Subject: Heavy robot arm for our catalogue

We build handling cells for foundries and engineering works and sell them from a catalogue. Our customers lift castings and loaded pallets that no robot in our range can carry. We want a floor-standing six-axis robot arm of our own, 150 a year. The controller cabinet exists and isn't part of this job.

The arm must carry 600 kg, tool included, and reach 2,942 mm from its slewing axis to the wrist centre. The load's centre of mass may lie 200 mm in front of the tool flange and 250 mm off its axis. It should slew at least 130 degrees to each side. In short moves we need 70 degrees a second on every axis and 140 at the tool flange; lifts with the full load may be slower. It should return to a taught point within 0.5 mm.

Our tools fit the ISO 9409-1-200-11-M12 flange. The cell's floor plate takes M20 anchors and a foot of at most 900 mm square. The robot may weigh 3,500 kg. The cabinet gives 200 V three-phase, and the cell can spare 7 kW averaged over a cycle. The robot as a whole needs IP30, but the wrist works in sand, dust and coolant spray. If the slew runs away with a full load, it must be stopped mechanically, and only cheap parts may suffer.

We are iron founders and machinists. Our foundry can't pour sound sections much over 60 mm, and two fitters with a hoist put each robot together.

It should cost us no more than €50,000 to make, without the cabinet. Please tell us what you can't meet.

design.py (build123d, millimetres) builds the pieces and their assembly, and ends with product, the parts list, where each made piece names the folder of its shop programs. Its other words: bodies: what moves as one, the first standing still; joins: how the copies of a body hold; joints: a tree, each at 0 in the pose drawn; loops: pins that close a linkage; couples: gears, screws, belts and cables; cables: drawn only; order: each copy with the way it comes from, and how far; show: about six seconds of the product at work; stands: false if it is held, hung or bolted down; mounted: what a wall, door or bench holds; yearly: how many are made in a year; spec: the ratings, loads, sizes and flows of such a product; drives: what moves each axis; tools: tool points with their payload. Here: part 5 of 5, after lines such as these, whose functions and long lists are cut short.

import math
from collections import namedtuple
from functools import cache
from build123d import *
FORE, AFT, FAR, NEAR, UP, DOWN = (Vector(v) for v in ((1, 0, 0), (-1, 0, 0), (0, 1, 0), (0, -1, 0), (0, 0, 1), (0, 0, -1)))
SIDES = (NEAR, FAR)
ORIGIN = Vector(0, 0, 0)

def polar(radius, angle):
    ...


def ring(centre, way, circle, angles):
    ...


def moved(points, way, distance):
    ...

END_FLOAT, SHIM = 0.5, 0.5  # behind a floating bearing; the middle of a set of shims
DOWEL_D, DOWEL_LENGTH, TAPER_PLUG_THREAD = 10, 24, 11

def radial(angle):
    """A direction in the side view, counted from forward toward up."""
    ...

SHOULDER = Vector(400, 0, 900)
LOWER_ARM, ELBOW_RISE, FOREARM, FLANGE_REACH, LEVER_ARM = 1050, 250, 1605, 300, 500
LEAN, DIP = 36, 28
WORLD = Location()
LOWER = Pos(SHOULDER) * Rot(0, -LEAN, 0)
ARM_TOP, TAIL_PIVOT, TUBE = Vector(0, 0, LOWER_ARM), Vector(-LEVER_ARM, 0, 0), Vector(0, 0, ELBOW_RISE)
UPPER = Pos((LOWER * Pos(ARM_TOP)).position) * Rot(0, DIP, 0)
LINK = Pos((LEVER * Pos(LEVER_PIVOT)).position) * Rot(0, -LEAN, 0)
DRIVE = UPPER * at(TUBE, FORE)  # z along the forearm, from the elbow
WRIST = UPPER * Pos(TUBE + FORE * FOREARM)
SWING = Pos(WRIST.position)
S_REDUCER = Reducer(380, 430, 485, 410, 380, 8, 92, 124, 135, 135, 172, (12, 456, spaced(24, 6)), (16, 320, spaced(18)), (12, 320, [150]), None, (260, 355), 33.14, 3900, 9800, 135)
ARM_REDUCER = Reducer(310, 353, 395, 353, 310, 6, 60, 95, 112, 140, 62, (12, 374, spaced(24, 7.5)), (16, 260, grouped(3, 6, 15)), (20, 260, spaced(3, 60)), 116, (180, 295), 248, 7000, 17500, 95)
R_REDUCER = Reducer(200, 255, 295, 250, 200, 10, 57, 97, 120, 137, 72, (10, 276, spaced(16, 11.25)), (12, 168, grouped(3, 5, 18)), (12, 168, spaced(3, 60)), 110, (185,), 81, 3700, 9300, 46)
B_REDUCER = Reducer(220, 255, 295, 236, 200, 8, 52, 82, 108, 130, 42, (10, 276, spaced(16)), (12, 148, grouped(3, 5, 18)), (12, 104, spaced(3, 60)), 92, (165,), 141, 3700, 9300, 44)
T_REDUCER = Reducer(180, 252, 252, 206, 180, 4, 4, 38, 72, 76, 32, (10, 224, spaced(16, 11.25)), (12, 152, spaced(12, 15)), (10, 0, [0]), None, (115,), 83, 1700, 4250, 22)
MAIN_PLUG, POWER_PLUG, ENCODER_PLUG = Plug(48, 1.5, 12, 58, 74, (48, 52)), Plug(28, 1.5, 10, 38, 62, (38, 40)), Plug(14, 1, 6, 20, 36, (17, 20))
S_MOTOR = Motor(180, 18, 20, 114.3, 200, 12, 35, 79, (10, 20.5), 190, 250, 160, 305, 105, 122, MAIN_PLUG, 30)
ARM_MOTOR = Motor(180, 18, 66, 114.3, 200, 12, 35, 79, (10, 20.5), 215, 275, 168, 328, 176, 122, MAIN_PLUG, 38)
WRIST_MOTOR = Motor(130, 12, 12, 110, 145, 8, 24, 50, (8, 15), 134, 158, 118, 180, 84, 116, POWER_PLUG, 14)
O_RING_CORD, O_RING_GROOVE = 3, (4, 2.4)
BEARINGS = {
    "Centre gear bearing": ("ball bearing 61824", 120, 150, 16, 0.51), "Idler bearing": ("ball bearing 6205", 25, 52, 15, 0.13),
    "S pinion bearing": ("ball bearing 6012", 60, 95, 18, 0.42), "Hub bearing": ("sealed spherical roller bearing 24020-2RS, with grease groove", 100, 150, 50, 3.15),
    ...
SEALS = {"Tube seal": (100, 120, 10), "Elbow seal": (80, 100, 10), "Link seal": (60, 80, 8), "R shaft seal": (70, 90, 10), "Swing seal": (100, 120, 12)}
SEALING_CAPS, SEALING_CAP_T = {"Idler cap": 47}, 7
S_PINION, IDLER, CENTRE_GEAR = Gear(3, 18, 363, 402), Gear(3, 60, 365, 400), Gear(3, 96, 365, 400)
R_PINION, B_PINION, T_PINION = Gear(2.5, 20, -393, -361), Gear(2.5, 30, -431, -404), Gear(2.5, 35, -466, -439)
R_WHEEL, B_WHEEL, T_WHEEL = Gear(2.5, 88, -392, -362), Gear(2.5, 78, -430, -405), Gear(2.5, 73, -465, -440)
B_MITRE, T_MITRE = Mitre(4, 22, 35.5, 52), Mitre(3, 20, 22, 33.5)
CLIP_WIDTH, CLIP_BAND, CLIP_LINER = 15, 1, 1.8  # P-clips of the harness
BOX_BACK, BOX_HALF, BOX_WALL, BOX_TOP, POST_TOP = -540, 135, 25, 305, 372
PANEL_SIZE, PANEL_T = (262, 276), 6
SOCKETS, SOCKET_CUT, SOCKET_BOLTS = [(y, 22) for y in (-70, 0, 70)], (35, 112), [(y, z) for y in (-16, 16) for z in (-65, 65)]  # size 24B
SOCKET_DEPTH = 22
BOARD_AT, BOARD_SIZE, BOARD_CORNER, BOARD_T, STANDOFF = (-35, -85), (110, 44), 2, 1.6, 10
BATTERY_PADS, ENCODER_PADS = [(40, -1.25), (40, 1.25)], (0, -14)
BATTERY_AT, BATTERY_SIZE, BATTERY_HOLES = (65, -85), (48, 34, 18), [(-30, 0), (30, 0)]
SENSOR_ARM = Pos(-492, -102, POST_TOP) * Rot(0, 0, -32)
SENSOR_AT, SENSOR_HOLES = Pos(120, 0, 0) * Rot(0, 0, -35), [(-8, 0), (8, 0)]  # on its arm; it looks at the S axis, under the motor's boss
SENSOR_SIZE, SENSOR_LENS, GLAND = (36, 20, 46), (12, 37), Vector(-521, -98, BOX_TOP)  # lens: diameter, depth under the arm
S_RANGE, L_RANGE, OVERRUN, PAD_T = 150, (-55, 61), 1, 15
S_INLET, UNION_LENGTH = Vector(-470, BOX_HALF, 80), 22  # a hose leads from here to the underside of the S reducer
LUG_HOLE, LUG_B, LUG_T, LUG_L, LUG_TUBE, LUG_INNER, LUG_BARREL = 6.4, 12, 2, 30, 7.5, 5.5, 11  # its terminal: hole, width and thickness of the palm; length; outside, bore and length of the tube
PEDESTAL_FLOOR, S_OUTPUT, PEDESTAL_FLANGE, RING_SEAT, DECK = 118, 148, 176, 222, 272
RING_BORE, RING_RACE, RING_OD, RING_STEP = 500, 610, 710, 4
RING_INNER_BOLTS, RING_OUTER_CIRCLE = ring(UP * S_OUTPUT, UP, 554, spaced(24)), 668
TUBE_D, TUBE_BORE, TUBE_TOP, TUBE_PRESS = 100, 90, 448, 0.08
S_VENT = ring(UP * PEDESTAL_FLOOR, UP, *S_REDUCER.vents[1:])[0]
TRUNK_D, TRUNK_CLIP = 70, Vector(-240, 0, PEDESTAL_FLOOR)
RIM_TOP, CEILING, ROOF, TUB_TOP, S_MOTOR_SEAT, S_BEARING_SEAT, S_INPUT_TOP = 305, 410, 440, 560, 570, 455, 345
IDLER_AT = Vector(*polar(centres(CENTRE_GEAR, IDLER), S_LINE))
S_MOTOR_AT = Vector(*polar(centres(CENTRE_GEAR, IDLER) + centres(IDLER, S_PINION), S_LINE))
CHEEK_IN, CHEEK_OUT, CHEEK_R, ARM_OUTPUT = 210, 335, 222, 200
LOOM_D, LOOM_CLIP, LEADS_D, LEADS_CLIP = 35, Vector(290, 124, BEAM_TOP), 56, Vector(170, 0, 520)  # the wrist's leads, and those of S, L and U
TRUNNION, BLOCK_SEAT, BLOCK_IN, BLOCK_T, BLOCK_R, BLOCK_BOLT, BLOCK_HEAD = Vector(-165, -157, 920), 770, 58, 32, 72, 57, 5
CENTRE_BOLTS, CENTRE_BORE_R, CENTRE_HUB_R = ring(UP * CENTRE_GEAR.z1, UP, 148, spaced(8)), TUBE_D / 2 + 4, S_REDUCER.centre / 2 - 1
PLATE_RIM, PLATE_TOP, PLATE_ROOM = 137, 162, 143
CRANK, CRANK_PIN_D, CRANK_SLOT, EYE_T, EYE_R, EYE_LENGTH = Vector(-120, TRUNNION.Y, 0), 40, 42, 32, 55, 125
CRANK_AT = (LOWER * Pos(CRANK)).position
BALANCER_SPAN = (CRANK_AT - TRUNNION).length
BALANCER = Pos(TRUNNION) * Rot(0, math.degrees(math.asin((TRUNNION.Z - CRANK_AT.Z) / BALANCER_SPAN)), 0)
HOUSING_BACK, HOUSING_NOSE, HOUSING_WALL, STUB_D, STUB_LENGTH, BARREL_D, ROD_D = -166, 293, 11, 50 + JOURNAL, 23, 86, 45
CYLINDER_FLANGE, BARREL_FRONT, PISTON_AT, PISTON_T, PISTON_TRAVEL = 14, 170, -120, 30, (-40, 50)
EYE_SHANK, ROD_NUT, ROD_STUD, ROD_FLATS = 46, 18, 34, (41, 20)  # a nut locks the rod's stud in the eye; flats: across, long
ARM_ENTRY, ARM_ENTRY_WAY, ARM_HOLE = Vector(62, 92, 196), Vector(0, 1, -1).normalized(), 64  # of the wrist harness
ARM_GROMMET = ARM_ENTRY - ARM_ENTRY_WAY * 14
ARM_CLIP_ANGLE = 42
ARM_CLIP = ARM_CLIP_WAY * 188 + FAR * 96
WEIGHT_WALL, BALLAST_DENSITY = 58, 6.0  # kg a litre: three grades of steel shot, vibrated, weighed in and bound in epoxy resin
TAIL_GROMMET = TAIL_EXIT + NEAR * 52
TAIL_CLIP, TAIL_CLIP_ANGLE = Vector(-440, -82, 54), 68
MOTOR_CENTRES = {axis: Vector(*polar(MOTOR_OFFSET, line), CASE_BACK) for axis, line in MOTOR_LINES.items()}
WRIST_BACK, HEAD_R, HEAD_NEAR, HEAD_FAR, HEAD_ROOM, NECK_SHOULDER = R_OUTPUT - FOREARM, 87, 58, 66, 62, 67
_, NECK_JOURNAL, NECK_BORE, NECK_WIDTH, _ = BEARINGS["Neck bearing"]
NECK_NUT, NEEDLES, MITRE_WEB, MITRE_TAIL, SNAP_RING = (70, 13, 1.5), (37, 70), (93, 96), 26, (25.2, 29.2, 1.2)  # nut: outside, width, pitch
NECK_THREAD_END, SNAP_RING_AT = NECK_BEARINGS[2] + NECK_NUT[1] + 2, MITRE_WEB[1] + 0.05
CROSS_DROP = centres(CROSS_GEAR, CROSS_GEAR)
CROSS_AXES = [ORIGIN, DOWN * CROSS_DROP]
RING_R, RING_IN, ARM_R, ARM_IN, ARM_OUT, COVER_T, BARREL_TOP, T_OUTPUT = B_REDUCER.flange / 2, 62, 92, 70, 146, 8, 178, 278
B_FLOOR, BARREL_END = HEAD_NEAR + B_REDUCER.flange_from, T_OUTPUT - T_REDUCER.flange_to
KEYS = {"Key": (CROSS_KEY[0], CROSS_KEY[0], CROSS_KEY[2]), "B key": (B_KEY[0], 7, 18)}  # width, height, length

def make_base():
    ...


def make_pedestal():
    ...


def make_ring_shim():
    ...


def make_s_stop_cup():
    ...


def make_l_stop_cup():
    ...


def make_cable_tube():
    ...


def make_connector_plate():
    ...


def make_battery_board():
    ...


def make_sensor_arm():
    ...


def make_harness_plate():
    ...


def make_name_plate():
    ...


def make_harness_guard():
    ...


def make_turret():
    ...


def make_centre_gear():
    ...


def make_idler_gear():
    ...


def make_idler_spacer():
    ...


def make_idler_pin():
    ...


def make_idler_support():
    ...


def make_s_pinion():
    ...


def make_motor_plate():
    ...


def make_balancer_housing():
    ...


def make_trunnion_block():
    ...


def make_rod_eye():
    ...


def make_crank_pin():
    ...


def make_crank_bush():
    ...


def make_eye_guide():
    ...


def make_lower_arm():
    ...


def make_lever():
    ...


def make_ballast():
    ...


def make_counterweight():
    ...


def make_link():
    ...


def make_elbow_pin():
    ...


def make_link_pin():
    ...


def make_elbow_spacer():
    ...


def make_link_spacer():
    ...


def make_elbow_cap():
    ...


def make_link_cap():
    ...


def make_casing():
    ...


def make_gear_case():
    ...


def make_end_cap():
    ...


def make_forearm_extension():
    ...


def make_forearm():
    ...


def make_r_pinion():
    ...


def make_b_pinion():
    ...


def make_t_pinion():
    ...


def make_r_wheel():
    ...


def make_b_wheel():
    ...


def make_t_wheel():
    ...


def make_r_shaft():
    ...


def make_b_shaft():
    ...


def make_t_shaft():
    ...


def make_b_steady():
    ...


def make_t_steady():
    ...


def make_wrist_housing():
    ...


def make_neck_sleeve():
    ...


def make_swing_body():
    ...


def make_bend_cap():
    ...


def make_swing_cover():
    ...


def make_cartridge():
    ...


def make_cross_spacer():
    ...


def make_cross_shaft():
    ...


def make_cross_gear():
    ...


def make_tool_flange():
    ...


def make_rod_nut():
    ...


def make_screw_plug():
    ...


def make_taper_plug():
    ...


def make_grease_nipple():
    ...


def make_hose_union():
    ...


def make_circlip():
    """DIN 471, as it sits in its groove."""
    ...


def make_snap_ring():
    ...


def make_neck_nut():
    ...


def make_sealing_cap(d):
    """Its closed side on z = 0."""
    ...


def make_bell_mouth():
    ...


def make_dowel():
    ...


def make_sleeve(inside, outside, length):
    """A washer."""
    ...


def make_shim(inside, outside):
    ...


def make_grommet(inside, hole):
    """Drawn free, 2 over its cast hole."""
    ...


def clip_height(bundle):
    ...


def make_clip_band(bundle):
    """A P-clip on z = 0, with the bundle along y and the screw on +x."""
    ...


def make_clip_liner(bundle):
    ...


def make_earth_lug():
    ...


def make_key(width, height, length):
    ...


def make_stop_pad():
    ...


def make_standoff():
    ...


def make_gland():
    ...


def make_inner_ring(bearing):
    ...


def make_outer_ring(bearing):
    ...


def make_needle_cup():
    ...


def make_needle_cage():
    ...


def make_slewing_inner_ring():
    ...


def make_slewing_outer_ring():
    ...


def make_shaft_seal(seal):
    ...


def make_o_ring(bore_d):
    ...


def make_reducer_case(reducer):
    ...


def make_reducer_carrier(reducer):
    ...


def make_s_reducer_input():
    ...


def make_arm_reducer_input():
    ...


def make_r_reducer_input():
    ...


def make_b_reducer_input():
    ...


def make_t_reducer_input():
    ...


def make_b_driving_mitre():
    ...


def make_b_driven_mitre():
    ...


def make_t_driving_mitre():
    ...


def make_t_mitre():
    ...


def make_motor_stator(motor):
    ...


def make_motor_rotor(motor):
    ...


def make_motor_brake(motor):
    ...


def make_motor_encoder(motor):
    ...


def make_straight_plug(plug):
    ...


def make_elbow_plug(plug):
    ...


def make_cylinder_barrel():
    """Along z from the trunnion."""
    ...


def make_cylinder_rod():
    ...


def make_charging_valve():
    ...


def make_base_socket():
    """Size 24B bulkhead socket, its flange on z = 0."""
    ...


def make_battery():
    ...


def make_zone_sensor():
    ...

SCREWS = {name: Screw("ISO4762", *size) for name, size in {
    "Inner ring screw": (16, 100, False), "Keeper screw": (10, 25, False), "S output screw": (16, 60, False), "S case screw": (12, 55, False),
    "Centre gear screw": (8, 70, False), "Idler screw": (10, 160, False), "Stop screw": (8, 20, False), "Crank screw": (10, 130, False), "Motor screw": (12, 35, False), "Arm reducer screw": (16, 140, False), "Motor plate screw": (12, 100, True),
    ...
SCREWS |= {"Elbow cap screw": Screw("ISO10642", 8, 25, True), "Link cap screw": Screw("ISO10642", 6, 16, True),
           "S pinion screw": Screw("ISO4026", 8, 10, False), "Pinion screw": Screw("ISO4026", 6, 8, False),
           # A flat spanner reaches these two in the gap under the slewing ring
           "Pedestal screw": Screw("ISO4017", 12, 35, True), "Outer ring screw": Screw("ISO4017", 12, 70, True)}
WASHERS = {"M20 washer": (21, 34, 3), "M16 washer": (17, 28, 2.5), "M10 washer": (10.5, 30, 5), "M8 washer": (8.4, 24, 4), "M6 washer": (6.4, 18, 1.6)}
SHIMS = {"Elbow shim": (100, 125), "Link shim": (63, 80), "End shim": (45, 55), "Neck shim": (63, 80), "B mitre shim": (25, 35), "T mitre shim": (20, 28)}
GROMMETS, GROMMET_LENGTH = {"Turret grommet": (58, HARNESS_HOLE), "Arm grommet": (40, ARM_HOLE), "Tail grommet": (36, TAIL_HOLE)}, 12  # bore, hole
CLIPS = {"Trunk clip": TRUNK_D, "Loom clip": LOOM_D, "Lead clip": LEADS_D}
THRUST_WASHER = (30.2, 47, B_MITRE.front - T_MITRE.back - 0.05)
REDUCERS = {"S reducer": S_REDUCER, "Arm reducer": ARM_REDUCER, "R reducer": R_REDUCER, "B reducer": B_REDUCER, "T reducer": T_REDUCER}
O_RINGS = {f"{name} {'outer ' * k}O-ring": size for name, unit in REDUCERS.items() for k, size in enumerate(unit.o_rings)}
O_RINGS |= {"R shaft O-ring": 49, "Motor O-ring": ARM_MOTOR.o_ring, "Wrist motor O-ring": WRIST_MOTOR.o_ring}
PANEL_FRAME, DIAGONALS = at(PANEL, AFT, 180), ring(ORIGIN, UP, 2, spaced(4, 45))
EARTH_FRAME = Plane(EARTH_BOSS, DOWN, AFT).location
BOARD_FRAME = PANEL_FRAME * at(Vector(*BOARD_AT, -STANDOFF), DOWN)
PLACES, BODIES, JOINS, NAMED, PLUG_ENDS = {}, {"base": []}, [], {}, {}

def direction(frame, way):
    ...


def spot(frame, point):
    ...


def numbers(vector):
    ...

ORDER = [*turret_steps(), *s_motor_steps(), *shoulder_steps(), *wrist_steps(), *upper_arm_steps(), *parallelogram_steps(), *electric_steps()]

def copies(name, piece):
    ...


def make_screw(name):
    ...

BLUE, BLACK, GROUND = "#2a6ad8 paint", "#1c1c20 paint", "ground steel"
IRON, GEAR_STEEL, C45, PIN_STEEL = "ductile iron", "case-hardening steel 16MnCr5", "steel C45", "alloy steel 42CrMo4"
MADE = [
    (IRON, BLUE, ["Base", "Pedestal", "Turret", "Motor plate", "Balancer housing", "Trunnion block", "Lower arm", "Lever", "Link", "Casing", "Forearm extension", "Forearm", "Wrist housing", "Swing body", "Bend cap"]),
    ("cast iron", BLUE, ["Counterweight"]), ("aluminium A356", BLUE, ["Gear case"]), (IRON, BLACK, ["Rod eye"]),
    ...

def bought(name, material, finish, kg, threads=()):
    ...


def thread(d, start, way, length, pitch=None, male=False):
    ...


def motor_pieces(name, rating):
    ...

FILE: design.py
def reducer_pieces(name, finish, input_kg, input_threads=()):
    unit = REDUCERS[name]
    main = "no main bearings" if unit is S_REDUCER else "main bearings"  # the slewing ring alone carries the turret
    title, (size, circle, angles) = f"cycloidal reducer {unit.ratio}:1, {unit.flange} flange, {unit.rated} N m rated at 15 rpm, {unit.peak} N m peak, with output seal and {main}", unit.out_bolts
    taps = [] if unit.head_seat else [thread(size, p, UP, 2.25 * size) for p in ring(ORIGIN, UP, circle, angles)]
    return {f"{name} case": bought(title, "steel", finish, 0.33 * (unit.kg - input_kg)), f"{name} carrier": bought(title, "steel", finish, 0.67 * (unit.kg - input_kg), taps),
            f"{name} input": bought(title, "steel", GROUND, input_kg, input_threads)}


def plug_piece(title, plug, kg):
    return bought(title, "aluminium", BLACK, kg, [thread(plug.thread, ORIGIN, UP, plug.reach + 0.5, plug.pitch)])


# Mitre gears and the reducers' inputs are their makers' standard parts with hubs finished to order
def mitre_piece(mitre, hub, kg, threads=()):
    return bought(f"mitre gear, module {mitre.module}, {mitre.teeth} teeth, case-hardened, {hub}", GEAR_STEEL, GROUND, kg, threads)


SLEWING_RING, CYLINDER = f"crossed roller slewing ring bearing {RING_BORE} x {RING_OD} x {DECK - RING_SEAT}, sealed", "nitrogen pull cylinder, 76 bore, 45 rod, 150 bar"
NEEDLE_BEARING = "caged needle roller bearing, 30 x 37 x 20"
PIECES = {
    **{name: {"folder": name.lower().replace(" ", "_"), "material": material, "finish": finish} for material, finish, names in MADE for name in names},
    **{name: {"bought": f"{s.standard} M{s.d}x{s.length}", "finish": BLUE if s.painted else "blackened steel"} for name, s in SCREWS.items()},
    **{f"{name} {part} ring": bought(f"{kind}, {bore_d} x {outside} x {width}", "bearing steel 100Cr6", GROUND, kg * (0.33 if ("taper" in kind) == (part == "outer") else 0.67))
       for name, (kind, bore_d, outside, width, kg) in BEARINGS.items() for part in ("outer", "inner")},
    **{name: bought("rotary shaft seal {} x {} x {}, type A, nbr".format(*size), "rubber", "black rubber", 0.0008 * size[0]) for name, size in SEALS.items()},
    **{name: {"bought": f"ORING {size}x{O_RING_CORD}"} for name, size in O_RINGS.items()},
    **motor_pieces("S motor", "5.5 kW, 35 N m and 38 A at 1500 rpm, 88 N m peak, 3000 rpm at most"),
    **motor_pieces("Arm motor", "7 kW, 44.6 N m and 56 A at 1500 rpm, 110 N m peak, 3500 rpm at most"),
    **motor_pieces("Wrist motor", "2.7 kW, 13 N m and 24 A at 2000 rpm, 32 N m peak, 5000 rpm at most"),
    **reducer_pieces("S reducer", GROUND, 16, [thread(8, p, DOWN, 20) for p in moved(CENTRE_BOLTS, DOWN, CENTRE_GEAR.z1 - S_INPUT_TOP + S_OUTPUT)]),
    **reducer_pieces("Arm reducer", GROUND, 2.4), **reducer_pieces("R reducer", BLUE, 2.3),
    **reducer_pieces("B reducer", BLUE, 1.1, [thread(10, UP * (B_MITRE.front + 0.5 - HEAD_NEAR), UP, 24)]),
    **reducer_pieces("T reducer", BLUE, 0.4, [thread(8, UP * (T_OUTPUT - CROSS_DROP - T_MITRE.front - 0.5), DOWN, 20)]),
    "Slewing inner ring": bought(SLEWING_RING, "steel", BLUE, 35, [thread(16, p, UP, 32) for p in moved(RING_INNER_BOLTS, UP, RING_SEAT - S_OUTPUT)]),
    "Slewing outer ring": bought(SLEWING_RING, "steel", BLUE, 33),
    "B driving mitre gear": mitre_piece(B_MITRE, "hollow threaded journal with splined bore", 1.15, [thread(NECK_JOURNAL, UP * NECK_THREAD_END, DOWN, NECK_NUT[1] + 4, NECK_NUT[2], True)]),
    "B driven mitre gear": mitre_piece(B_MITRE, "bore 25 with keyway", 0.62),
    "T driving mitre gear": mitre_piece(T_MITRE, "hollow journal with splined bore", 0.45), "T mitre gear": mitre_piece(T_MITRE, "bore 20 with keyway", 0.26),
    "Neck nut": bought("self-locking slotted bearing nut M50x1.5, 70 x 13", C45, "blackened steel", 0.17, [thread(NECK_JOURNAL, ORIGIN, UP, *NECK_NUT[1:])]),
    "Snap ring": {**bought("flat circlip without lugs for a 26 shaft, 1.2 thick, groove 25.2", "spring steel", "blackened spring steel", 0.0016), "flexible": True},
    "Hub circlip": bought("shaft circlip DIN 471 100 x 3, groove 96.5 x 3.15", "spring steel", "blackened spring steel", 0.0515),
    "Ballast": bought("ballast compound: graded steel shot in epoxy resin, poured", "epoxy resin", "dark grey", BALLAST_DENSITY * make_ballast().volume / 1e6),
    **{name: bought(f"rubber-covered sealing cap {size} x {SEALING_CAP_T}, nbr", "rubber", "black rubber", 0.0004 * size) for name, size in SEALING_CAPS.items()},
    "Bell mouth": bought(f"flanged cable bush for a {TUBE_BORE} bore, rounded mouth, polyamide", "PA6", "black plastic", 0.042),
    "Hose union": bought("straight union M10x1 taper, for 6 mm grease hose", "zinc steel", "zinc steel", 0.018, [thread(10, ORIGIN, DOWN, 8, 1, True)]),
    "Needle cup": bought(NEEDLE_BEARING, "case-hardened sheet steel", "bright steel", 0.021), "Needle cage": bought(NEEDLE_BEARING, "bearing steel 100Cr6", "bright steel", 0.018),
    "Cylinder barrel": bought(CYLINDER, "steel", BLUE, 8, [thread(12, UP * (HOUSING_BACK - CYLINDER_FLANGE), UP, 14)]), "Cylinder rod": bought(CYLINDER, "steel", "blackened steel", 4.9, [thread(20, UP * (BALANCER_SPAN - EYE_LENGTH + ROD_STUD), DOWN, ROD_STUD + ROD_NUT + 4, male=True)]),
    "Rod nut": {"bought": "ISO4032 M20", "finish": "blackened steel"},
    "Charging valve": bought("nitrogen charging valve M12", "brass", "brass", 0.045, [thread(12, ORIGIN, DOWN, 10, male=True)]),
    "Thrust washer": bought("bronze thrust washer 30 x 47 x 2", "phosphor bronze", "bronze", 0.018),
    "M20 washer": bought("small washer ISO7092 M20, 34 x 3, hardened 300 HV", C45, BLUE, 0.013), "M16 washer": bought("small washer ISO7092 M16, 28 x 2.5, hardened 300 HV", C45, BLUE, 0.0076),
    "M10 washer": bought("hardened shaft end washer 10.5 x 30 x 5", PIN_STEEL, "blackened steel", 0.024),
    "M8 washer": bought("hardened shaft end washer 8.4 x 24 x 4", PIN_STEEL, "blackened steel", 0.012),
    "M6 washer": bought("large or penny washer ISO7093 M6, 18 x 1.6, zinc steel", "mild steel", "zinc steel", 0.0028),
    **{name: bought(f"shim ring {inside} x {outside} x {SHIM}, steel, DIN 988", "steel strip, cold rolled", "steel", 3.1e-6 * (outside ** 2 - inside ** 2)) for name, (inside, outside) in SHIMS.items()},
    **{name: bought(f"split rubber grommet for a {hole} mm hole, {hole} x {inside}, nbr", "rubber", "black rubber", 0.018) for name, (inside, hole) in GROMMETS.items()},
    **{f"{name} {part}": bought(f"P-clip {bundle} mm, band {CLIP_WIDTH} wide, long legs, rubber-lined steel, M6", material, finish, kg * bundle)
       for name, bundle in CLIPS.items() for part, material, finish, kg in (("band", "zinc steel", "zinc steel", 0.00055), ("liner", "rubber", "black rubber", 0.00013))},
    "Earth lug": bought("bare ring terminal 16 mm2, M6", "copper, tinned", "tin", 0.0049),
    "Taper plug": bought("taper screw plug DIN906 M10x1, steel, hexagon socket 5", "mild steel S235", "blackened steel", 0.0039, [thread(10, ORIGIN, DOWN, 8, 1, True)]),
    **{name: bought("parallel key DIN6885 A {} x {} x {}, steel C45".format(*size), C45, "bright steel", 7.4e-6 * math.prod(size)) for name, size in KEYS.items()},
    "Dowel": {"bought": f"ISO2338 {DOWEL_D}x{DOWEL_LENGTH}"},
    "Grease nipple": bought("cone-head grease nipple, M10x1", "zinc steel", "zinc steel", 0.006, [thread(10, ORIGIN, DOWN, 5.5, 1, True)]),
    "Screw plug": bought("screw plug DIN908 M20x1.5, steel, hexagon socket 10", "mild steel S235", BLUE, 0.042, [thread(20, DOWN * 2.25, DOWN, 11.75, 1.5, True)]),
    "Stop pad": bought("rubber stop buffer 40 x 15 with M8 stud", "rubber", "black rubber", 0.04, [thread(8, ORIGIN, DOWN, 12, male=True)]),
    "Standoff": bought("brass board spacer M3 x 10, with stud", "brass", "brass", 0.002, [thread(3, ORIGIN, DOWN, 6, male=True), thread(3, UP * STANDOFF, DOWN, 6)]),
    "Cable gland": {"bought": "GLAND M12"},
    "Main plug": plug_piece("keyed circular plug, straight, 4 x 150 A and 2 x 13 A", MAIN_PLUG, 0.42), "Main elbow plug": plug_piece("keyed circular plug, angled, 4 x 150 A and 2 x 13 A", MAIN_PLUG, 0.55),
    "Power plug": plug_piece("keyed circular plug, straight, 4 x 80 A and 2 x 13 A", POWER_PLUG, 0.16), "Elbow plug": plug_piece("keyed circular plug, angled, 4 x 80 A and 2 x 13 A", POWER_PLUG, 0.2),
    "Encoder plug": plug_piece("keyed circular plug, 10 x 3 A", ENCODER_PLUG, 0.03), "Encoder elbow plug": plug_piece("keyed circular plug, angled, 10 x 3 A", ENCODER_PLUG, 0.035),
    "Base socket": bought("keyed rectangular bulkhead socket, size 24B, modular, power contacts 70 A, 150 A for 10 s", "aluminium", "grey paint", 0.35),
    "Battery": bought("lithium thionyl chloride battery pack 3.6 V 5 Ah, with fuse and lead", "plastic", "white plastic", 0.05),
    "Zone sensor": bought("photoelectric proximity sensor 24 V, 50 mm range", "plastic", "black plastic", 0.06, [thread(4, (*p, 0), DOWN, 12) for p in SENSOR_HOLES])}


def hinge(name, on, moves, frame, point, way, **more):
    return {"name": name, "type": "hinge", "on": on, "moves": moves, "at": numbers(spot(frame, point)), "axis": numbers(direction(frame, way)), **more}


def gears(follower, driver, ratio, *between):
    return {"follows": follower, "drive": driver, "ratio": ratio, "between": list(between)}


def reduces(follower, axis, ratio):
    return {**gears(follower, axis, ratio, NAMED[f"{axis} input"], NAMED[f"{axis} carrier"]), "unit": True}


def drive(axis, rated, peak, speed, **more):
    return {"joint": axis, "by": [NAMED[f"{axis} stator"], NAMED[f"{axis} rotor"]], "rated": rated, "peak": peak, "speed": speed, "brake": True, **more}


BEND = 90 - DIP
JOINTS = [
    hinge("S", "base", "turret", WORLD, UP * DECK, UP, range=[-S_RANGE, S_RANGE]),
    # L counts forward and U upward, both from the turret. The controller also keeps the angle between the arms within 25 to 157 degrees,
    # so that each reaches the ends of its range only with the other's help
    hinge("L", "turret", "lower arm", WORLD, SHOULDER, FAR, range=[LEAN + limit for limit in L_RANGE], after={"U": DIP - 5}),
    hinge("U", "turret", "lever", WORLD, SHOULDER, NEAR, range=[DIP - 113, DIP + 18], after={"L": LEAN + 49}),
    hinge("elbow", "lower arm", "upper arm", UPPER, ORIGIN, FAR), hinge("link pivot", "lever", "link", LINK, ORIGIN, FAR),
    hinge("R", "upper arm", "wrist", WRIST, FORE * WRIST_BACK, FORE, range=[-360, 360]),
    hinge("B", "wrist", "swing", WRIST, ORIGIN, FAR, range=[-120 - BEND, 120 - BEND]),
    hinge("T", "swing", "flange", SWING, DOWN * T_OUTPUT, DOWN, range=[-360, 360]),
    hinge("trunnion", "turret", "balancer", BALANCER, ORIGIN, FAR),
    {"name": "stroke", "type": "slide", "on": "balancer", "moves": "rod", "at": numbers(TRUNNION), "axis": numbers(direction(BALANCER, FORE)), "range": list(PISTON_TRAVEL)},
    hinge("S centre", "turret", "S centre", WORLD, UP * CEILING, UP), hinge("S idler", "turret", "S idler", WORLD, IDLER_AT + UP * IDLER.z1, UP),
    hinge("S rotor", "turret", "S rotor", WORLD, S_MOTOR_AT + UP * S_MOTOR_SEAT, UP),
    *(hinge(f"{axis} rotor", "turret", f"{axis} rotor", WORLD, SHOULDER + side * (ARM_OUTPUT + PLATE_TOP), -side) for axis, side in zip("LU", SIDES)),
    *(hinge(f"{axis} rotor", "upper arm", f"{axis} rotor", DRIVE, centre, UP) for axis, centre in MOTOR_CENTRES.items()),
    *(hinge(f"{axis} shaft", "upper arm", f"{axis} shaft", DRIVE, UP * wheel.z1, UP) for axis, wheel in zip("RBT", (R_WHEEL, B_WHEEL, T_WHEEL))),
    # Cross shaft 1 runs in the wrist head, on the B axis; it is counted from the swing body, where its mate runs
    hinge("B input", "swing", "B input", WRIST, NEAR * HEAD_NEAR, FAR), hinge("cross shaft 1", "swing", "cross shaft 1", WRIST, FAR * HEAD_FAR, FAR),
    hinge("cross shaft 2", "swing", "cross shaft 2", SWING, CROSS_AXES[1] + FAR * HEAD_FAR, FAR), hinge("T input", "swing", "T input", SWING, DOWN * BARREL_END, DOWN)]
# Each train is given with the other axes still. The B shaft also turns once with each turn of R, and the T shaft with R and with B,
# which the controller adds
COUPLES = [
    reduces("S centre", "S", S_REDUCER.ratio), gears("S idler", "S centre", -CENTRE_GEAR.teeth / IDLER.teeth, "Idler gear-1", "Centre gear-1"),
    gears("S rotor", "S idler", -IDLER.teeth / S_PINION.teeth, "S pinion-1", "Idler gear-1"),
    reduces("L rotor", "L", ARM_REDUCER.ratio), reduces("U rotor", "U", ARM_REDUCER.ratio), reduces("R shaft", "R", R_REDUCER.ratio),
    reduces("B input", "B", B_REDUCER.ratio - 1), gears("B shaft", "B input", B_REDUCER.ratio / (1 - B_REDUCER.ratio), "B driving mitre gear-1", "B driven mitre gear-1"),
    reduces("T input", "T", T_REDUCER.ratio), gears("cross shaft 2", "T input", -1, NAMED["cross shaft 2 mitre"], NAMED["T input mitre"]),
    gears("cross shaft 1", "cross shaft 2", -1, "Cross gear-1", "Cross gear-2"), gears("T shaft", "cross shaft 1", 1, "T driving mitre gear-1", NAMED["cross shaft 1 mitre"]),
    *(gears(f"{axis} rotor", f"{axis} shaft", -wheel.teeth / pinion.teeth, f"{axis} pinion-1", f"{axis} wheel-1")
      for axis, wheel, pinion in (("R", R_WHEEL, R_PINION), ("B", B_WHEEL, B_PINION), ("T", T_WHEEL, T_PINION)))]

# ================================================================ harness

# Supply rails, all from the controller cabinet through the three base sockets:
#   2BC  200 V three-phase and earth from the S, L and U amplifiers, 130 A peak each; 24 V 1.5 A for each brake, on two cores of the same cable.
#        L and U draw 56 A rated and 110 A at peak torque, on 4 x 25 mm2; S 38 A and 75 A, on 4 x 16 mm2
#   3BC  200 V three-phase and earth from the R, B and T amplifiers, 60 A peak each; they draw 24 A rated and up to 53 A, on 4 x 6 mm2; 24 V 0.8 A for each brake, likewise
#        The cables are rated 90 C. Six together in the centre tube bear 60, 46 and 25 A without a pause (IEC 60364-5-52, B2, x 0.57), so each bears what its overload trip passes
#   1BC  5 V 0.2 A and a serial pair for each of the six encoders; 24 V 0.1 A and an input for the zone sensor
#   The battery board gives each encoder 3.6 V, 0.1 mA, through its own diode and 1BC.
#   The cabinet has the main breaker and an overload trip in each amplifier. Its earth comes through 2BC to the lug in the base, and to each motor's frame.
#   The stop buttons on cabinet and pendant open two contactors ahead of the amplifiers and the brake relay.
BEIGE, RUBBER = "#a89f88 plastic", "black rubber"
# axis, kind: diameter, finish, base socket and height in it, place in the trunk
LEADS = {("S", "power"): (22, BEIGE, 2, -43, (0, -20.6)), ("L", "power"): (27, BEIGE, 2, 10, (-13.6, 0)), ("U", "power"): (27, BEIGE, 2, -18, (13.6, 0)),
         ("S", "encoder"): (7, BEIGE, 1, -20, (-18, -17)), ("L", "encoder"): (7, BEIGE, 1, 0, (-25.5, -13)), ("U", "encoder"): (7, BEIGE, 1, -10, (18, -17)),
         ("R", "power"): (15, RUBBER, 0, -20, (0, 16.2)), ("B", "power"): (15, RUBBER, 0, 0, (15, 21.3)), ("T", "power"): (15, RUBBER, 0, 20, (-15, 21.3)),
         ("R", "encoder"): (7, RUBBER, 1, 10, (25.5, -13)), ("B", "encoder"): (7, RUBBER, 1, 20, (25.5, 13)), ("T", "encoder"): (7, RUBBER, 1, 30, (-25.5, 13))}


def way_points(body, frame, *points):
    return [(body, spot(frame, p), direction(frame, Vector(d).normalized())) for p, d in points]


def in_bundle(route, offset):
    """The way of one cable that keeps its place in a bundle."""
    across, last, points = FAR, route[0][2], []
    for body, point, heading in route:
        if last.cross(heading).length > 1e-6:
            across = across.rotate(Axis(ORIGIN, last.cross(heading)), last.get_angle(heading))
        points.append((body, point + across * offset[0] + heading.cross(across) * offset[1], heading))
        last = heading
    return points


def cable(d, finish, points):
    return {"d": d, "finish": finish, "through": [[body, numbers(point), numbers(heading)] for body, point, heading in points]}


def socket_end(k, height):
    return "base", spot(PANEL_FRAME, (SOCKETS[k][0], SOCKETS[k][1] + height, PANEL_T - SOCKET_DEPTH)), FORE


TRUNK = [*way_points("base", WORLD, ((-345, 0, 80), FORE), (TRUNK_CLIP + DOWN * clip_height(TRUNK_D), FORE), ((-85, 0, 42), FORE), ((0, 0, 127), UP)),
         *way_points("turret", WORLD, ((0, 0, TUBE_TOP + 10), UP))]
# Between its clips on turret and lower arm the wrist loom lies like a clock spring, in a wide half turn in front of the lever's barrel.
# It is long enough for the arm right back, and opens out as the arm comes forward
LOOM_HEIGHT, LOOM_LOOP = clip_height(LOOM_D), 208
WRIST_LOOM = [
    *way_points("turret", WORLD, ((45, 84, 595), (0.5, 0.4, 0.75)), ((190, LOOM_CLIP.Y, 684), FORE), (LOOM_CLIP + UP * LOOM_HEIGHT, FORE),
                (SHOULDER + radial(280) * LOOM_LOOP + FAR * LOOM_CLIP.Y, radial(12))),
    *way_points("lower arm", LOWER, (FORE * LOOM_LOOP + FAR * 120, radial(96)), (ARM_CLIP + FAR * LOOM_HEIGHT, radial(ARM_CLIP_ANGLE + 90)), (ARM_GROMMET, AFT * 0.25 - ARM_ENTRY_WAY),
                ((52, 36, 300), (0, -0.3, 1)), ((70, -60, 520), UP), ((50, 0, 740), (-0.2, 0.3, 1))),
    *way_points("upper arm", UPPER, ((-60, 0, -95), (-0.85, 0, 0.5)), ((-195, 8, -14), (-0.8, 0.1, 0.6)), ((-295, 10, 42), (-1, -0.15, 0)), (TAIL_GROMMET, (-0.3, -1, 0)),
                (TAIL_CLIP + NEAR * LOOM_HEIGHT, radial(TAIL_CLIP_ANGLE + 90)), ((-545, -80, 90), (-1, 0.5, 0.3)), ((-604, -18, 172), (-0.1, 0.4, 1)))]
WRIST_PLACES = {(axis, kind): polar(radius, angle + turn) for axis, angle in (("R", 90), ("B", -30), ("T", 210)) for kind, radius, turn in (("power", 8.7, 0), ("encoder", 13, 180))}
LEAD_PLACES = {("S", "power"): (0, -16.5), ("L", "power"): (-13.6, 4), ("U", "power"): (13.6, 4), ("S", "encoder"): (-17, -13.5), ("L", "encoder"): (0, 15), ("U", "encoder"): (17, -13.5)}
# From the cross beam out through the turret's grommets
LEAD_WAYS = {
    ("S", "power"): [((284, -115, 556), (0, -1, 0.15)), ((284, -312, 604), (0, -1, 0.4)), ((274, -388, 690), (-0.6, -0.75, 1)), ((179, -461, 704), (-1, -0.25, -0.3)), ((60, -488, 678), (-1, -0.15, 0))],
    ("S", "encoder"): [((264, -115, 562), (0.1, -1, 0.3)), ((290, -312, 624), (0, -1, 0.3)), ((266, -382, 701), (-0.6, -0.75, 1)), ((176, -460, 718), (-1, -0.25, -0.3)), ((60, -488, 693), (-1, -0.15, 0)),
                       ((0, -524, 738), (-0.5, -0.2, 1)), ((-40, -490, 822), (-0.3, 0.5, 1))],
    ("L", "power"): [((309, -150, 574), (0, -1, 0.15)), ((309, -312, 604), (0, -1, 0.3)), ((370, -454, 649), (0.3, -1, -0.15))],
    ("L", "encoder"): [((300, -130, 592), (0, -1, 0.2)), ((300, -312, 626), (0, -1, 0.2)), ((355, -454, 661), (0.3, -1, -0.15)), ((384, -600, 684), (0.2, -1, 0.3))],
    ("U", "power"): [((298, 150, 578), (0, 1, 0.15)), ((298, 312, 600), (0, 1, 0.1)), ((347, 438, 626), (0.45, 1, 0.15))],
    ("U", "encoder"): [((274, 120, 570), (0.1, 1, 0.3)), ((294, 312, 622), (0, 1, 0.1)), ((334, 440, 640), (0.45, 1, 0.15)), ((384, 600, 684), (0.2, 1, 0.3))]}


def branch(axis, kind):
    """From the top of the centre tube to a motor."""
    if axis in "SLU":
        across, above = LEAD_PLACES[axis, kind]
        clipped = LEADS_CLIP + Vector(0, across, clip_height(LEADS_D) + above)
        return way_points("turret", WORLD, (clipped + AFT * 72, FORE), (clipped, FORE), *LEAD_WAYS[axis, kind])
    loom, lean = in_bundle(WRIST_LOOM, WRIST_PLACES[axis, kind]), {"R": 0, "B": 1, "T": -1}[axis]
    if kind == "power":
        return loom + (way_points("upper arm", UPPER, ((-588, 26 * lean, 250), (0.15, 0.12 + 0.2 * lean, 1))) if lean else [])
    # The encoders' leads leave the loom at the tail clip, hang in a slack loop under the motors, and rise behind them
    y = -98 + 7.5 * lean
    slack = ((-522, y, 84), AFT), ((-550, y, 62), (-0.3, 0, -1)), ((-575, y, 42), AFT), ((-601, y, 68), (-0.2, 0, 1))
    rise = {"R": [((-634, -30, 150), (-0.1, 0.5, 1)), ((-640, 0, 290), (-0.4, 0, 1))], "B": [((-655, 20, 116), (-0.3, 1, 0.15))], "T": [((-645, -114, 116), (-1, -0.15, 0.6))]}[axis]
    return loom[:-2] + way_points("upper arm", UPPER, *slack, *rise)


def swerve(start, end):
    """The point halfway along two equal bends that lead from one way to a parallel one."""
    (body, a, heading), (_, b, _) = start, end
    chord = (b - a).normalized()
    return body, (a + b) / 2, chord * 2 * chord.dot(heading) - heading


def motor_cable(axis, kind):
    d, finish, socket, height, place = LEADS[axis, kind]
    start, trunk, (end, outward) = socket_end(socket, height), in_bundle(TRUNK, place), PLUG_ENDS[axis, kind]
    return cable(d, finish, [start, swerve(start, trunk[0]), *trunk, *branch(axis, kind), ("upper arm" if axis in "RBT" else "turret", end, -outward)])


CABLES = [
    *(motor_cable(*lead) for lead in LEADS),
    cable(6, RUBBER, [*way_points("base", SENSOR_ARM * SENSOR_AT, ((0, -SENSOR_SIZE[1] / 2, -16), NEAR)), *way_points("base", WORLD, ((-498, -148, 356), (-1, 0.2, 0)), ((-521, -120, 350), FAR),
                      (GLAND + UP * 22, DOWN), (GLAND + DOWN * 30, DOWN), ((-492, -62, 245), (0.5, 1, -0.3)), ((-485, -22, 232), FAR)), (*socket_end(1, 45)[:2], AFT)]),
    *(cable(1.6, finish, [*way_points("base", PANEL_FRAME, ((BATTERY_AT[0] - BATTERY_SIZE[0] / 2, BATTERY_AT[1] + 10 * k, -12), AFT), ((28, BATTERY_AT[1] + 6 * k, -24), AFT)),
                          *way_points("base", BOARD_FRAME, ((*pad, BOARD_T), DOWN))]) for k, finish, pad in zip((1, -1), ("red plastic", "black plastic"), BATTERY_PADS)),
    cable(6.5, "#9ab820 plastic", [*way_points("base", EARTH_FRAME, ((LUG_L - LUG_B / 2, 0, LUG_TUBE / 2), FORE)), *way_points("base", WORLD, ((-487, -54, 205), (-1, -0.4, 0))), (*socket_end(2, 31)[:2], AFT)]),
    cable(5, RUBBER, [*way_points("base", BOARD_FRAME, ((*ENCODER_PADS, BOARD_T), UP)), *way_points("base", WORLD, ((-490, 18, 120), UP)), (*socket_end(1, -42)[:2], AFT)]),
    # The sleeve in which the S motor's two leads hang, and the grease hose of the S reducer
    cable(34, BEIGE, [(body, point + UP * 4, heading) for body, point, heading in branch("S", "power")[-3:]]),
    cable(6, "white plastic", way_points("base", WORLD, (S_VENT + DOWN * UNION_LENGTH, DOWN), ((-190, 80, 62), AFT), ((-330, 70, 75), (-1, -0.1, 0.05)), ((-425, 52, 76), AFT),
                                         (S_INLET + NEAR * (BOX_WALL + UNION_LENGTH), FAR)))]

if __name__ == "__main__":
    assembly = Compound(children=[
        *copies("Idler bearing outer ring", make_outer_ring("Idler bearing")),  # Idler bearing outer ring
        *copies("Idler bearing inner ring", make_inner_ring("Idler bearing")),  # Idler bearing inner ring
        *copies("Base", make_base()),  # Base
        *copies("S stop cup", make_s_stop_cup()),  # S stop cup
        *copies("L stop cup", make_l_stop_cup()),  # L stop cup
        *copies("Stop screw", make_screw("Stop screw")),  # Stop screw
        *copies("Pedestal", make_pedestal()),  # Pedestal
        *copies("Pedestal screw", make_screw("Pedestal screw")),  # Pedestal screw
        *copies("Cable tube", make_cable_tube()),  # Cable tube
        *copies("Bell mouth", make_bell_mouth()),  # Bell mouth
        *copies("Hose union", make_hose_union()),  # Hose union
        *copies("Taper plug", make_taper_plug()),  # Taper plug
        *copies("Ring shim", make_ring_shim()),  # Ring shim
        *copies("Trunk clip band", make_clip_band(CLIPS["Trunk clip"])),  # Trunk clip band
        *copies("Trunk clip liner", make_clip_liner(CLIPS["Trunk clip"])),  # Trunk clip liner
        *copies("M6 washer", make_sleeve(*WASHERS["M6 washer"])),  # M6 washer
        *copies("Plate screw", make_screw("Plate screw")),  # Plate screw
        *copies("S reducer case", make_reducer_case(S_REDUCER)),  # S reducer case
        *copies("S reducer carrier", make_reducer_carrier(S_REDUCER)),  # S reducer carrier
        *copies("S reducer input", make_s_reducer_input()),  # S reducer input
        *copies("S reducer O-ring", make_o_ring(O_RINGS["S reducer O-ring"])),  # S reducer O-ring
        *copies("S reducer outer O-ring", make_o_ring(O_RINGS["S reducer outer O-ring"])),  # S reducer outer O-ring
        *copies("Centre gear", make_centre_gear()),  # Centre gear
        *copies("Centre gear screw", make_screw("Centre gear screw")),  # Centre gear screw
        *copies("Centre gear bearing outer ring", make_outer_ring("Centre gear bearing")),  # Centre gear bearing outer ring
        *copies("Centre gear bearing inner ring", make_inner_ring("Centre gear bearing")),  # Centre gear bearing inner ring
        *copies("Idler gear", make_idler_gear()),  # Idler gear
        *copies("Idler spacer", make_idler_spacer()),  # Idler spacer
        *copies("Idler pin", make_idler_pin()),  # Idler pin
        *copies("Idler support", make_idler_support()),  # Idler support
        *copies("Turret", make_turret()),  # Turret
        *copies("Tube seal", make_shaft_seal("Tube seal")),  # Tube seal
        *copies("M10 washer", make_sleeve(*WASHERS["M10 washer"])),  # M10 washer
        *copies("Idler screw", make_screw("Idler screw")),  # Idler screw
        *copies("Idler cap", make_sealing_cap(SEALING_CAPS["Idler cap"])),  # Idler cap
        *copies("S case screw", make_screw("S case screw")),  # S case screw
        *copies("Slewing inner ring", make_slewing_inner_ring()),  # Slewing inner ring
        *copies("Slewing outer ring", make_slewing_outer_ring()),  # Slewing outer ring
        *copies("Outer ring screw", make_screw("Outer ring screw")),  # Outer ring screw
        *copies("Grease nipple", make_grease_nipple()),  # Grease nipple
        *copies("Screw plug", make_screw_plug()),  # Screw plug
        *copies("Stop pad", make_stop_pad()),  # Stop pad
        *copies("Loom clip band", make_clip_band(CLIPS["Loom clip"])),  # Loom clip band
        *copies("Loom clip liner", make_clip_liner(CLIPS["Loom clip"])),  # Loom clip liner
        *copies("Lead clip band", make_clip_band(CLIPS["Lead clip"])),  # Lead clip band
        *copies("Lead clip liner", make_clip_liner(CLIPS["Lead clip"])),  # Lead clip liner
        *copies("Turret grommet", make_grommet(*GROMMETS["Turret grommet"])),  # Turret grommet
        *copies("S output screw", make_screw("S output screw")),  # S output screw
        *copies("Inner ring screw", make_screw("Inner ring screw")),  # Inner ring screw
        *copies("S pinion", make_s_pinion()),  # S pinion
        *copies("S pinion bearing outer ring", make_outer_ring("S pinion bearing")),  # S pinion bearing outer ring
        *copies("S pinion bearing inner ring", make_inner_ring("S pinion bearing")),  # S pinion bearing inner ring
        *copies("S motor stator", make_motor_stator(S_MOTOR)),  # S motor stator
        *copies("S motor brake", make_motor_brake(S_MOTOR)),  # S motor brake
        *copies("S motor encoder", make_motor_encoder(S_MOTOR)),  # S motor encoder
        *copies("S motor rotor", make_motor_rotor(S_MOTOR)),  # S motor rotor
        *copies("Motor O-ring", make_o_ring(O_RINGS["Motor O-ring"])),  # Motor O-ring
        *copies("S pinion screw", make_screw("S pinion screw")),  # S pinion screw
        *copies("Motor screw", make_screw("Motor screw")),  # Motor screw
        *copies("Elbow plug", make_elbow_plug(POWER_PLUG)),  # Elbow plug
        *copies("Encoder plug", make_straight_plug(ENCODER_PLUG)),  # Encoder plug
        *copies("Encoder elbow plug", make_elbow_plug(ENCODER_PLUG)),  # Encoder elbow plug
        *copies("Lower arm", make_lower_arm()),  # Lower arm
        *copies("Arm grommet", make_grommet(*GROMMETS["Arm grommet"])),  # Arm grommet
        *copies("Hub bearing outer ring", make_outer_ring("Hub bearing")),  # Hub bearing outer ring
        *copies("Hub bearing inner ring", make_inner_ring("Hub bearing")),  # Hub bearing inner ring
        *copies("Lever", make_lever()),  # Lever
        *copies("Hub circlip", make_circlip()),  # Hub circlip
        *copies("Rod eye", make_rod_eye()),  # Rod eye
        *copies("Eye bearing outer ring", make_outer_ring("Eye bearing")),  # Eye bearing outer ring
        *copies("Eye bearing inner ring", make_inner_ring("Eye bearing")),  # Eye bearing inner ring
        *copies("Trunnion block", make_trunnion_block()),  # Trunnion block
        *copies("Trunnion bearing outer ring", make_outer_ring("Trunnion bearing")),  # Trunnion bearing outer ring
        *copies("Trunnion bearing inner ring", make_inner_ring("Trunnion bearing")),  # Trunnion bearing inner ring
        *copies("Balancer housing", make_balancer_housing()),  # Balancer housing
        *copies("Cylinder barrel", make_cylinder_barrel()),  # Cylinder barrel
        *copies("Cylinder rod", make_cylinder_rod()),  # Cylinder rod
        *copies("Rod nut", make_rod_nut()),  # Rod nut
        *copies("Charging valve", make_charging_valve()),  # Charging valve
        *copies("Cylinder screw", make_screw("Cylinder screw")),  # Cylinder screw
        *copies("Dowel", make_dowel()),  # Dowel
        *copies("Trunnion screw", make_screw("Trunnion screw")),  # Trunnion screw

        *copies("Crank pin", make_crank_pin()),  # Crank pin
        *copies("Keeper screw", make_screw("Keeper screw")),  # Keeper screw
        *copies("Eye guide", make_eye_guide()),  # Eye guide
        *copies("Crank bush", make_crank_bush()),  # Crank bush
        *copies("Crank screw", make_screw("Crank screw")),  # Crank screw
        *copies("Arm reducer case", make_reducer_case(ARM_REDUCER)),  # Arm reducer case
        *copies("Arm reducer carrier", make_reducer_carrier(ARM_REDUCER)),  # Arm reducer carrier
        *copies("Arm reducer input", make_arm_reducer_input()),  # Arm reducer input
        *copies("Arm reducer O-ring", make_o_ring(O_RINGS["Arm reducer O-ring"])),  # Arm reducer O-ring
        *copies("Arm reducer outer O-ring", make_o_ring(O_RINGS["Arm reducer outer O-ring"])),  # Arm reducer outer O-ring
        *copies("Arm reducer screw", make_screw("Arm reducer screw")),  # Arm reducer screw
        *copies("Motor plate", make_motor_plate()),  # Motor plate
        *copies("Motor plate screw", make_screw("Motor plate screw")),  # Motor plate screw
        *copies("Arm motor stator", make_motor_stator(ARM_MOTOR)),  # Arm motor stator
        *copies("Arm motor brake", make_motor_brake(ARM_MOTOR)),  # Arm motor brake
        *copies("Arm motor encoder", make_motor_encoder(ARM_MOTOR)),  # Arm motor encoder
        *copies("Arm motor rotor", make_motor_rotor(ARM_MOTOR)),  # Arm motor rotor
        *copies("Power plug", make_straight_plug(POWER_PLUG)),  # Power plug
        *copies("Main plug", make_straight_plug(MAIN_PLUG)),  # Main plug
        *copies("Main elbow plug", make_elbow_plug(MAIN_PLUG)),  # Main elbow plug
        *copies("B driving mitre gear", make_b_driving_mitre()),  # B driving mitre gear
        *copies("Needle cup", make_needle_cup()),  # Needle cup
        *copies("Needle cage", make_needle_cage()),  # Needle cage
        *copies("Thrust washer", make_sleeve(*THRUST_WASHER)),  # Thrust washer
        *copies("T driving mitre gear", make_t_driving_mitre()),  # T driving mitre gear
        *copies("Snap ring", make_snap_ring()),  # Snap ring
        *copies("B reducer case", make_reducer_case(B_REDUCER)),  # B reducer case
        *copies("B reducer carrier", make_reducer_carrier(B_REDUCER)),  # B reducer carrier
        *copies("B reducer input", make_b_reducer_input()),  # B reducer input
        *copies("B reducer O-ring", make_o_ring(O_RINGS["B reducer O-ring"])),  # B reducer O-ring
        *copies("B mitre shim", make_shim(*SHIMS["B mitre shim"])),  # B mitre shim
        *copies("B key", make_key(*KEYS["B key"])),  # B key
        *copies("B driven mitre gear", make_b_driven_mitre()),  # B driven mitre gear
        *copies("Mitre screw", make_screw("Mitre screw")),  # Mitre screw
        *copies("T reducer case", make_reducer_case(T_REDUCER)),  # T reducer case
        *copies("T reducer carrier", make_reducer_carrier(T_REDUCER)),  # T reducer carrier
        *copies("T reducer input", make_t_reducer_input()),  # T reducer input
        *copies("T reducer O-ring", make_o_ring(O_RINGS["T reducer O-ring"])),  # T reducer O-ring
        *copies("T mitre gear", make_t_mitre()),  # T mitre gear
        *copies("T mitre shim", make_shim(*SHIMS["T mitre shim"])),  # T mitre shim
        *copies("M8 washer", make_sleeve(*WASHERS["M8 washer"])),  # M8 washer
        *copies("Shaft end screw", make_screw("Shaft end screw")),  # Shaft end screw
        *copies("R reducer case", make_reducer_case(R_REDUCER)),  # R reducer case
        *copies("R reducer carrier", make_reducer_carrier(R_REDUCER)),  # R reducer carrier
        *copies("R reducer input", make_r_reducer_input()),  # R reducer input
        *copies("R reducer O-ring", make_o_ring(O_RINGS["R reducer O-ring"])),  # R reducer O-ring
        *copies("Wrist housing", make_wrist_housing()),  # Wrist housing
        *copies("Neck bearing outer ring", make_outer_ring("Neck bearing")),  # Neck bearing outer ring
        *copies("Neck bearing inner ring", make_inner_ring("Neck bearing")),  # Neck bearing inner ring
        *copies("Neck shim", make_shim(*SHIMS["Neck shim"])),  # Neck shim
        *copies("Neck nut", make_neck_nut()),  # Neck nut
        *copies("Neck sleeve", make_neck_sleeve()),  # Neck sleeve
        *copies("Swing body", make_swing_body()),  # Swing body
        *copies("Swing seal", make_shaft_seal("Swing seal")),  # Swing seal
        *copies("Swing bearing outer ring", make_outer_ring("Swing bearing")),  # Swing bearing outer ring
        *copies("Swing bearing inner ring", make_inner_ring("Swing bearing")),  # Swing bearing inner ring
        *copies("Cross bearing outer ring", make_outer_ring("Cross bearing")),  # Cross bearing outer ring
        *copies("Cross bearing inner ring", make_inner_ring("Cross bearing")),  # Cross bearing inner ring
        *copies("Cross shaft", make_cross_shaft()),  # Cross shaft
        *copies("Key", make_key(*KEYS["Key"])),  # Key
        *copies("Cartridge", make_cartridge()),  # Cartridge
        *copies("Cross spacer", make_cross_spacer()),  # Cross spacer
        *copies("Cartridge screw", make_screw("Cartridge screw")),  # Cartridge screw
        *copies("Cross gear", make_cross_gear()),  # Cross gear
        *copies("Swing cover", make_swing_cover()),  # Swing cover
        *copies("Cover screw", make_screw("Cover screw")),  # Cover screw
        *copies("B output screw", make_screw("B output screw")),  # B output screw
        *copies("Bend cap", make_bend_cap()),  # Bend cap
        *copies("Bend cap screw", make_screw("Bend cap screw")),  # Bend cap screw
        *copies("T case screw", make_screw("T case screw")),  # T case screw
        *copies("Tool flange", make_tool_flange()),  # Tool flange
        *copies("Flange screw", make_screw("Flange screw")),  # Flange screw
        *copies("R output screw", make_screw("R output screw")),  # R output screw
        *copies("B steady", make_b_steady()),  # B steady
        *copies("B shaft", make_b_shaft()),  # B shaft
        *copies("T steady", make_t_steady()),  # T steady
        *copies("T shaft", make_t_shaft()),  # T shaft
        *copies("Casing", make_casing()),  # Casing
        *copies("Tail grommet", make_grommet(*GROMMETS["Tail grommet"])),  # Tail grommet
        *copies("R shaft seal", make_shaft_seal("R shaft seal")),  # R shaft seal
        *copies("Forearm extension", make_forearm_extension()),  # Forearm extension
        *copies("Tube screw", make_screw("Tube screw")),  # Tube screw
        *copies("M16 washer", make_sleeve(*WASHERS["M16 washer"])),  # M16 washer
        *copies("Forearm", make_forearm()),  # Forearm
        *copies("R case screw", make_screw("R case screw")),  # R case screw
        *copies("R shaft", make_r_shaft()),  # R shaft
        *copies("R shaft O-ring", make_o_ring(O_RINGS["R shaft O-ring"])),  # R shaft O-ring
        *copies("R wheel bearing outer ring", make_outer_ring("R wheel bearing")),  # R wheel bearing outer ring
        *copies("R wheel bearing inner ring", make_inner_ring("R wheel bearing")),  # R wheel bearing inner ring
        *copies("R wheel", make_r_wheel()),  # R wheel
        *copies("B wheel bearing outer ring", make_outer_ring("B wheel bearing")),  # B wheel bearing outer ring
        *copies("B wheel bearing inner ring", make_inner_ring("B wheel bearing")),  # B wheel bearing inner ring
        *copies("B wheel", make_b_wheel()),  # B wheel
        *copies("T wheel bearing outer ring", make_outer_ring("T wheel bearing")),  # T wheel bearing outer ring
        *copies("T wheel bearing inner ring", make_inner_ring("T wheel bearing")),  # T wheel bearing inner ring
        *copies("T wheel", make_t_wheel()),  # T wheel
        *copies("Gear case", make_gear_case()),  # Gear case
        *copies("Gear case screw", make_screw("Gear case screw")),  # Gear case screw
        *copies("End bearing outer ring", make_outer_ring("End bearing")),  # End bearing outer ring
        *copies("End bearing inner ring", make_inner_ring("End bearing")),  # End bearing inner ring
        *copies("End shim", make_shim(*SHIMS["End shim"])),  # End shim
        *copies("End cap", make_end_cap()),  # End cap
        *copies("Wrist motor stator", make_motor_stator(WRIST_MOTOR)),  # Wrist motor stator
        *copies("Wrist motor brake", make_motor_brake(WRIST_MOTOR)),  # Wrist motor brake
        *copies("Wrist motor encoder", make_motor_encoder(WRIST_MOTOR)),  # Wrist motor encoder
        *copies("Wrist motor rotor", make_motor_rotor(WRIST_MOTOR)),  # Wrist motor rotor
        *copies("Wrist motor O-ring", make_o_ring(O_RINGS["Wrist motor O-ring"])),  # Wrist motor O-ring
        *copies("R pinion", make_r_pinion()),  # R pinion
        *copies("R pinion bearing outer ring", make_outer_ring("R pinion bearing")),  # R pinion bearing outer ring
        *copies("R pinion bearing inner ring", make_inner_ring("R pinion bearing")),  # R pinion bearing inner ring
        *copies("Pinion screw", make_screw("Pinion screw")),  # Pinion screw
        *copies("Wrist motor screw", make_screw("Wrist motor screw")),  # Wrist motor screw
        *copies("B pinion", make_b_pinion()),  # B pinion
        *copies("T pinion", make_t_pinion()),  # T pinion
        *copies("Link", make_link()),  # Link
        *copies("Link pin", make_link_pin()),  # Link pin
        *copies("Link spacer", make_link_spacer()),  # Link spacer
        *copies("Link seal", make_shaft_seal("Link seal")),  # Link seal
        *copies("Link bearing outer ring", make_outer_ring("Link bearing")),  # Link bearing outer ring
        *copies("Link bearing inner ring", make_inner_ring("Link bearing")),  # Link bearing inner ring
        *copies("Link shim", make_shim(*SHIMS["Link shim"])),  # Link shim
        *copies("Link cap", make_link_cap()),  # Link cap
        *copies("Link cap screw", make_screw("Link cap screw")),  # Link cap screw
        *copies("Elbow pin", make_elbow_pin()),  # Elbow pin
        *copies("Elbow spacer", make_elbow_spacer()),  # Elbow spacer
        *copies("Elbow seal", make_shaft_seal("Elbow seal")),  # Elbow seal
        *copies("Elbow bearing outer ring", make_outer_ring("Elbow bearing")),  # Elbow bearing outer ring
        *copies("Elbow bearing inner ring", make_inner_ring("Elbow bearing")),  # Elbow bearing inner ring
        *copies("Elbow shim", make_shim(*SHIMS["Elbow shim"])),  # Elbow shim
        *copies("Elbow cap", make_elbow_cap()),  # Elbow cap
        *copies("Elbow cap screw", make_screw("Elbow cap screw")),  # Elbow cap screw
        *copies("Counterweight", make_counterweight()),  # Counterweight
        *copies("Ballast", make_ballast()),  # Ballast
        *copies("Weight screw", make_screw("Weight screw")),  # Weight screw
        *copies("M20 washer", make_sleeve(*WASHERS["M20 washer"])),  # M20 washer
        *copies("Harness guard", make_harness_guard()),  # Harness guard
        *copies("Harness plate", make_harness_plate()),  # Harness plate
        *copies("Earth lug", make_earth_lug()),  # Earth lug
        *copies("Connector plate", make_connector_plate()),  # Connector plate
        *copies("Base socket", make_base_socket()),  # Base socket
        *copies("Socket screw", make_screw("Socket screw")),  # Socket screw
        *copies("Standoff", make_standoff()),  # Standoff
        *copies("Battery board", make_battery_board()),  # Battery board
        *copies("Board screw", make_screw("Board screw")),  # Board screw
        *copies("Battery", make_battery()),  # Battery
        *copies("Cable gland", make_gland()),  # Cable gland
        *copies("Name plate", make_name_plate()),  # Name plate
        *copies("Sensor arm", make_sensor_arm()),  # Sensor arm
        *copies("Zone sensor", make_zone_sensor()),  # Zone sensor
        *copies("Sensor screw", make_screw("Sensor screw")),  # Sensor screw
    ])

product = {
    "name": "Six-axis parallel-link robot, 600 kg payload",
    "yearly": 150,
    "pieces": PIECES,
    "bodies": BODIES,
    "joins": JOINS,
    "joints": JOINTS,
    "loops": [{"between": ["link", "upper arm"], "at": numbers(spot(UPPER, TAIL_PIVOT)), "axis": numbers(FAR)},
              {"between": ["rod", "lower arm"], "at": numbers(CRANK_AT), "axis": numbers(FAR)}],
    "couples": COUPLES,
    # Rated torques hold up to the motors' rated speeds, where they give 35 (S), 44.6 (L, U) and 13 N m (wrist), through gears that pass 80%:
    # 177:1 on S, 248:1 on L and U, 356:1 on R, 367:1 on B and 173:1 on T. At these speeds the arm reducers bear 9,200 N m and the T reducer 1,830.
    # Top speeds, at up to 3,400 rpm (4,900 in the wrist), are reached in short moves, on the motors' short-time curve; the controller slows a lift of the full load to that curve.
    # With 600 kg at the wrist's allowed 3,430 N m, 583 from B, B holds 3,560 N m and U 7,320; with no load U holds 6,410 the other way.
    # 1 rad/s2 for half of a cycle brings U's RMS torque to 8,300 N m.
    # L holds up to 11,600 N m, of which the balancer takes about 5,000.
    # The T motor turns with R as well as with B
    "drives": [drive("S", 3900, 9800, 82), drive("L", 8800, 17500, 82), drive("U", 8800, 17500, 82),
               drive("R", 3700, 7000, 80), drive("B", 3700, 7000, 80, **{"with": "R"}), drive("T", 1764, 4000, 162, **{"with": "B"})],
    "tools": [{"on": "Tool flange-1", "at": numbers(spot(SWING, DOWN * FLANGE_REACH)), "payload_kg": 600}],
    "cables": CABLES,
    "order": ORDER,
    "show": [{"move": {"L": 62, "U": -12, "B": -12}, "seconds": 1.3}, {"move": {"L": 36, "U": 28, "B": 28}, "seconds": 1.2},
             {"move": {"S": -90, "T": 150}, "seconds": 1.4}, {"move": {"R": 80, "B": -62}, "seconds": 1.3},
             {"move": {"S": 0, "L": 0, "U": 0, "R": 0, "B": 0, "T": 0}, "seconds": 1.5}],
    "spec": {"grams": 3050000, "volts": 200, "watts": 7000, "ip": 30, "mates": [["Tool flange-1", "PCD 200"]],
             "loads": [{"on": "Tool flange-1", "newtons": 5900, "way": numbers(DOWN), "at": numbers(spot(SWING, DOWN * FLANGE_REACH))}]},
    # Twelve M20 anchor bolts hold it to the floor, inside a fence whose gate stops it; these belong to the site
    "stands": False,
    "mounted": ["Base-1"],
}
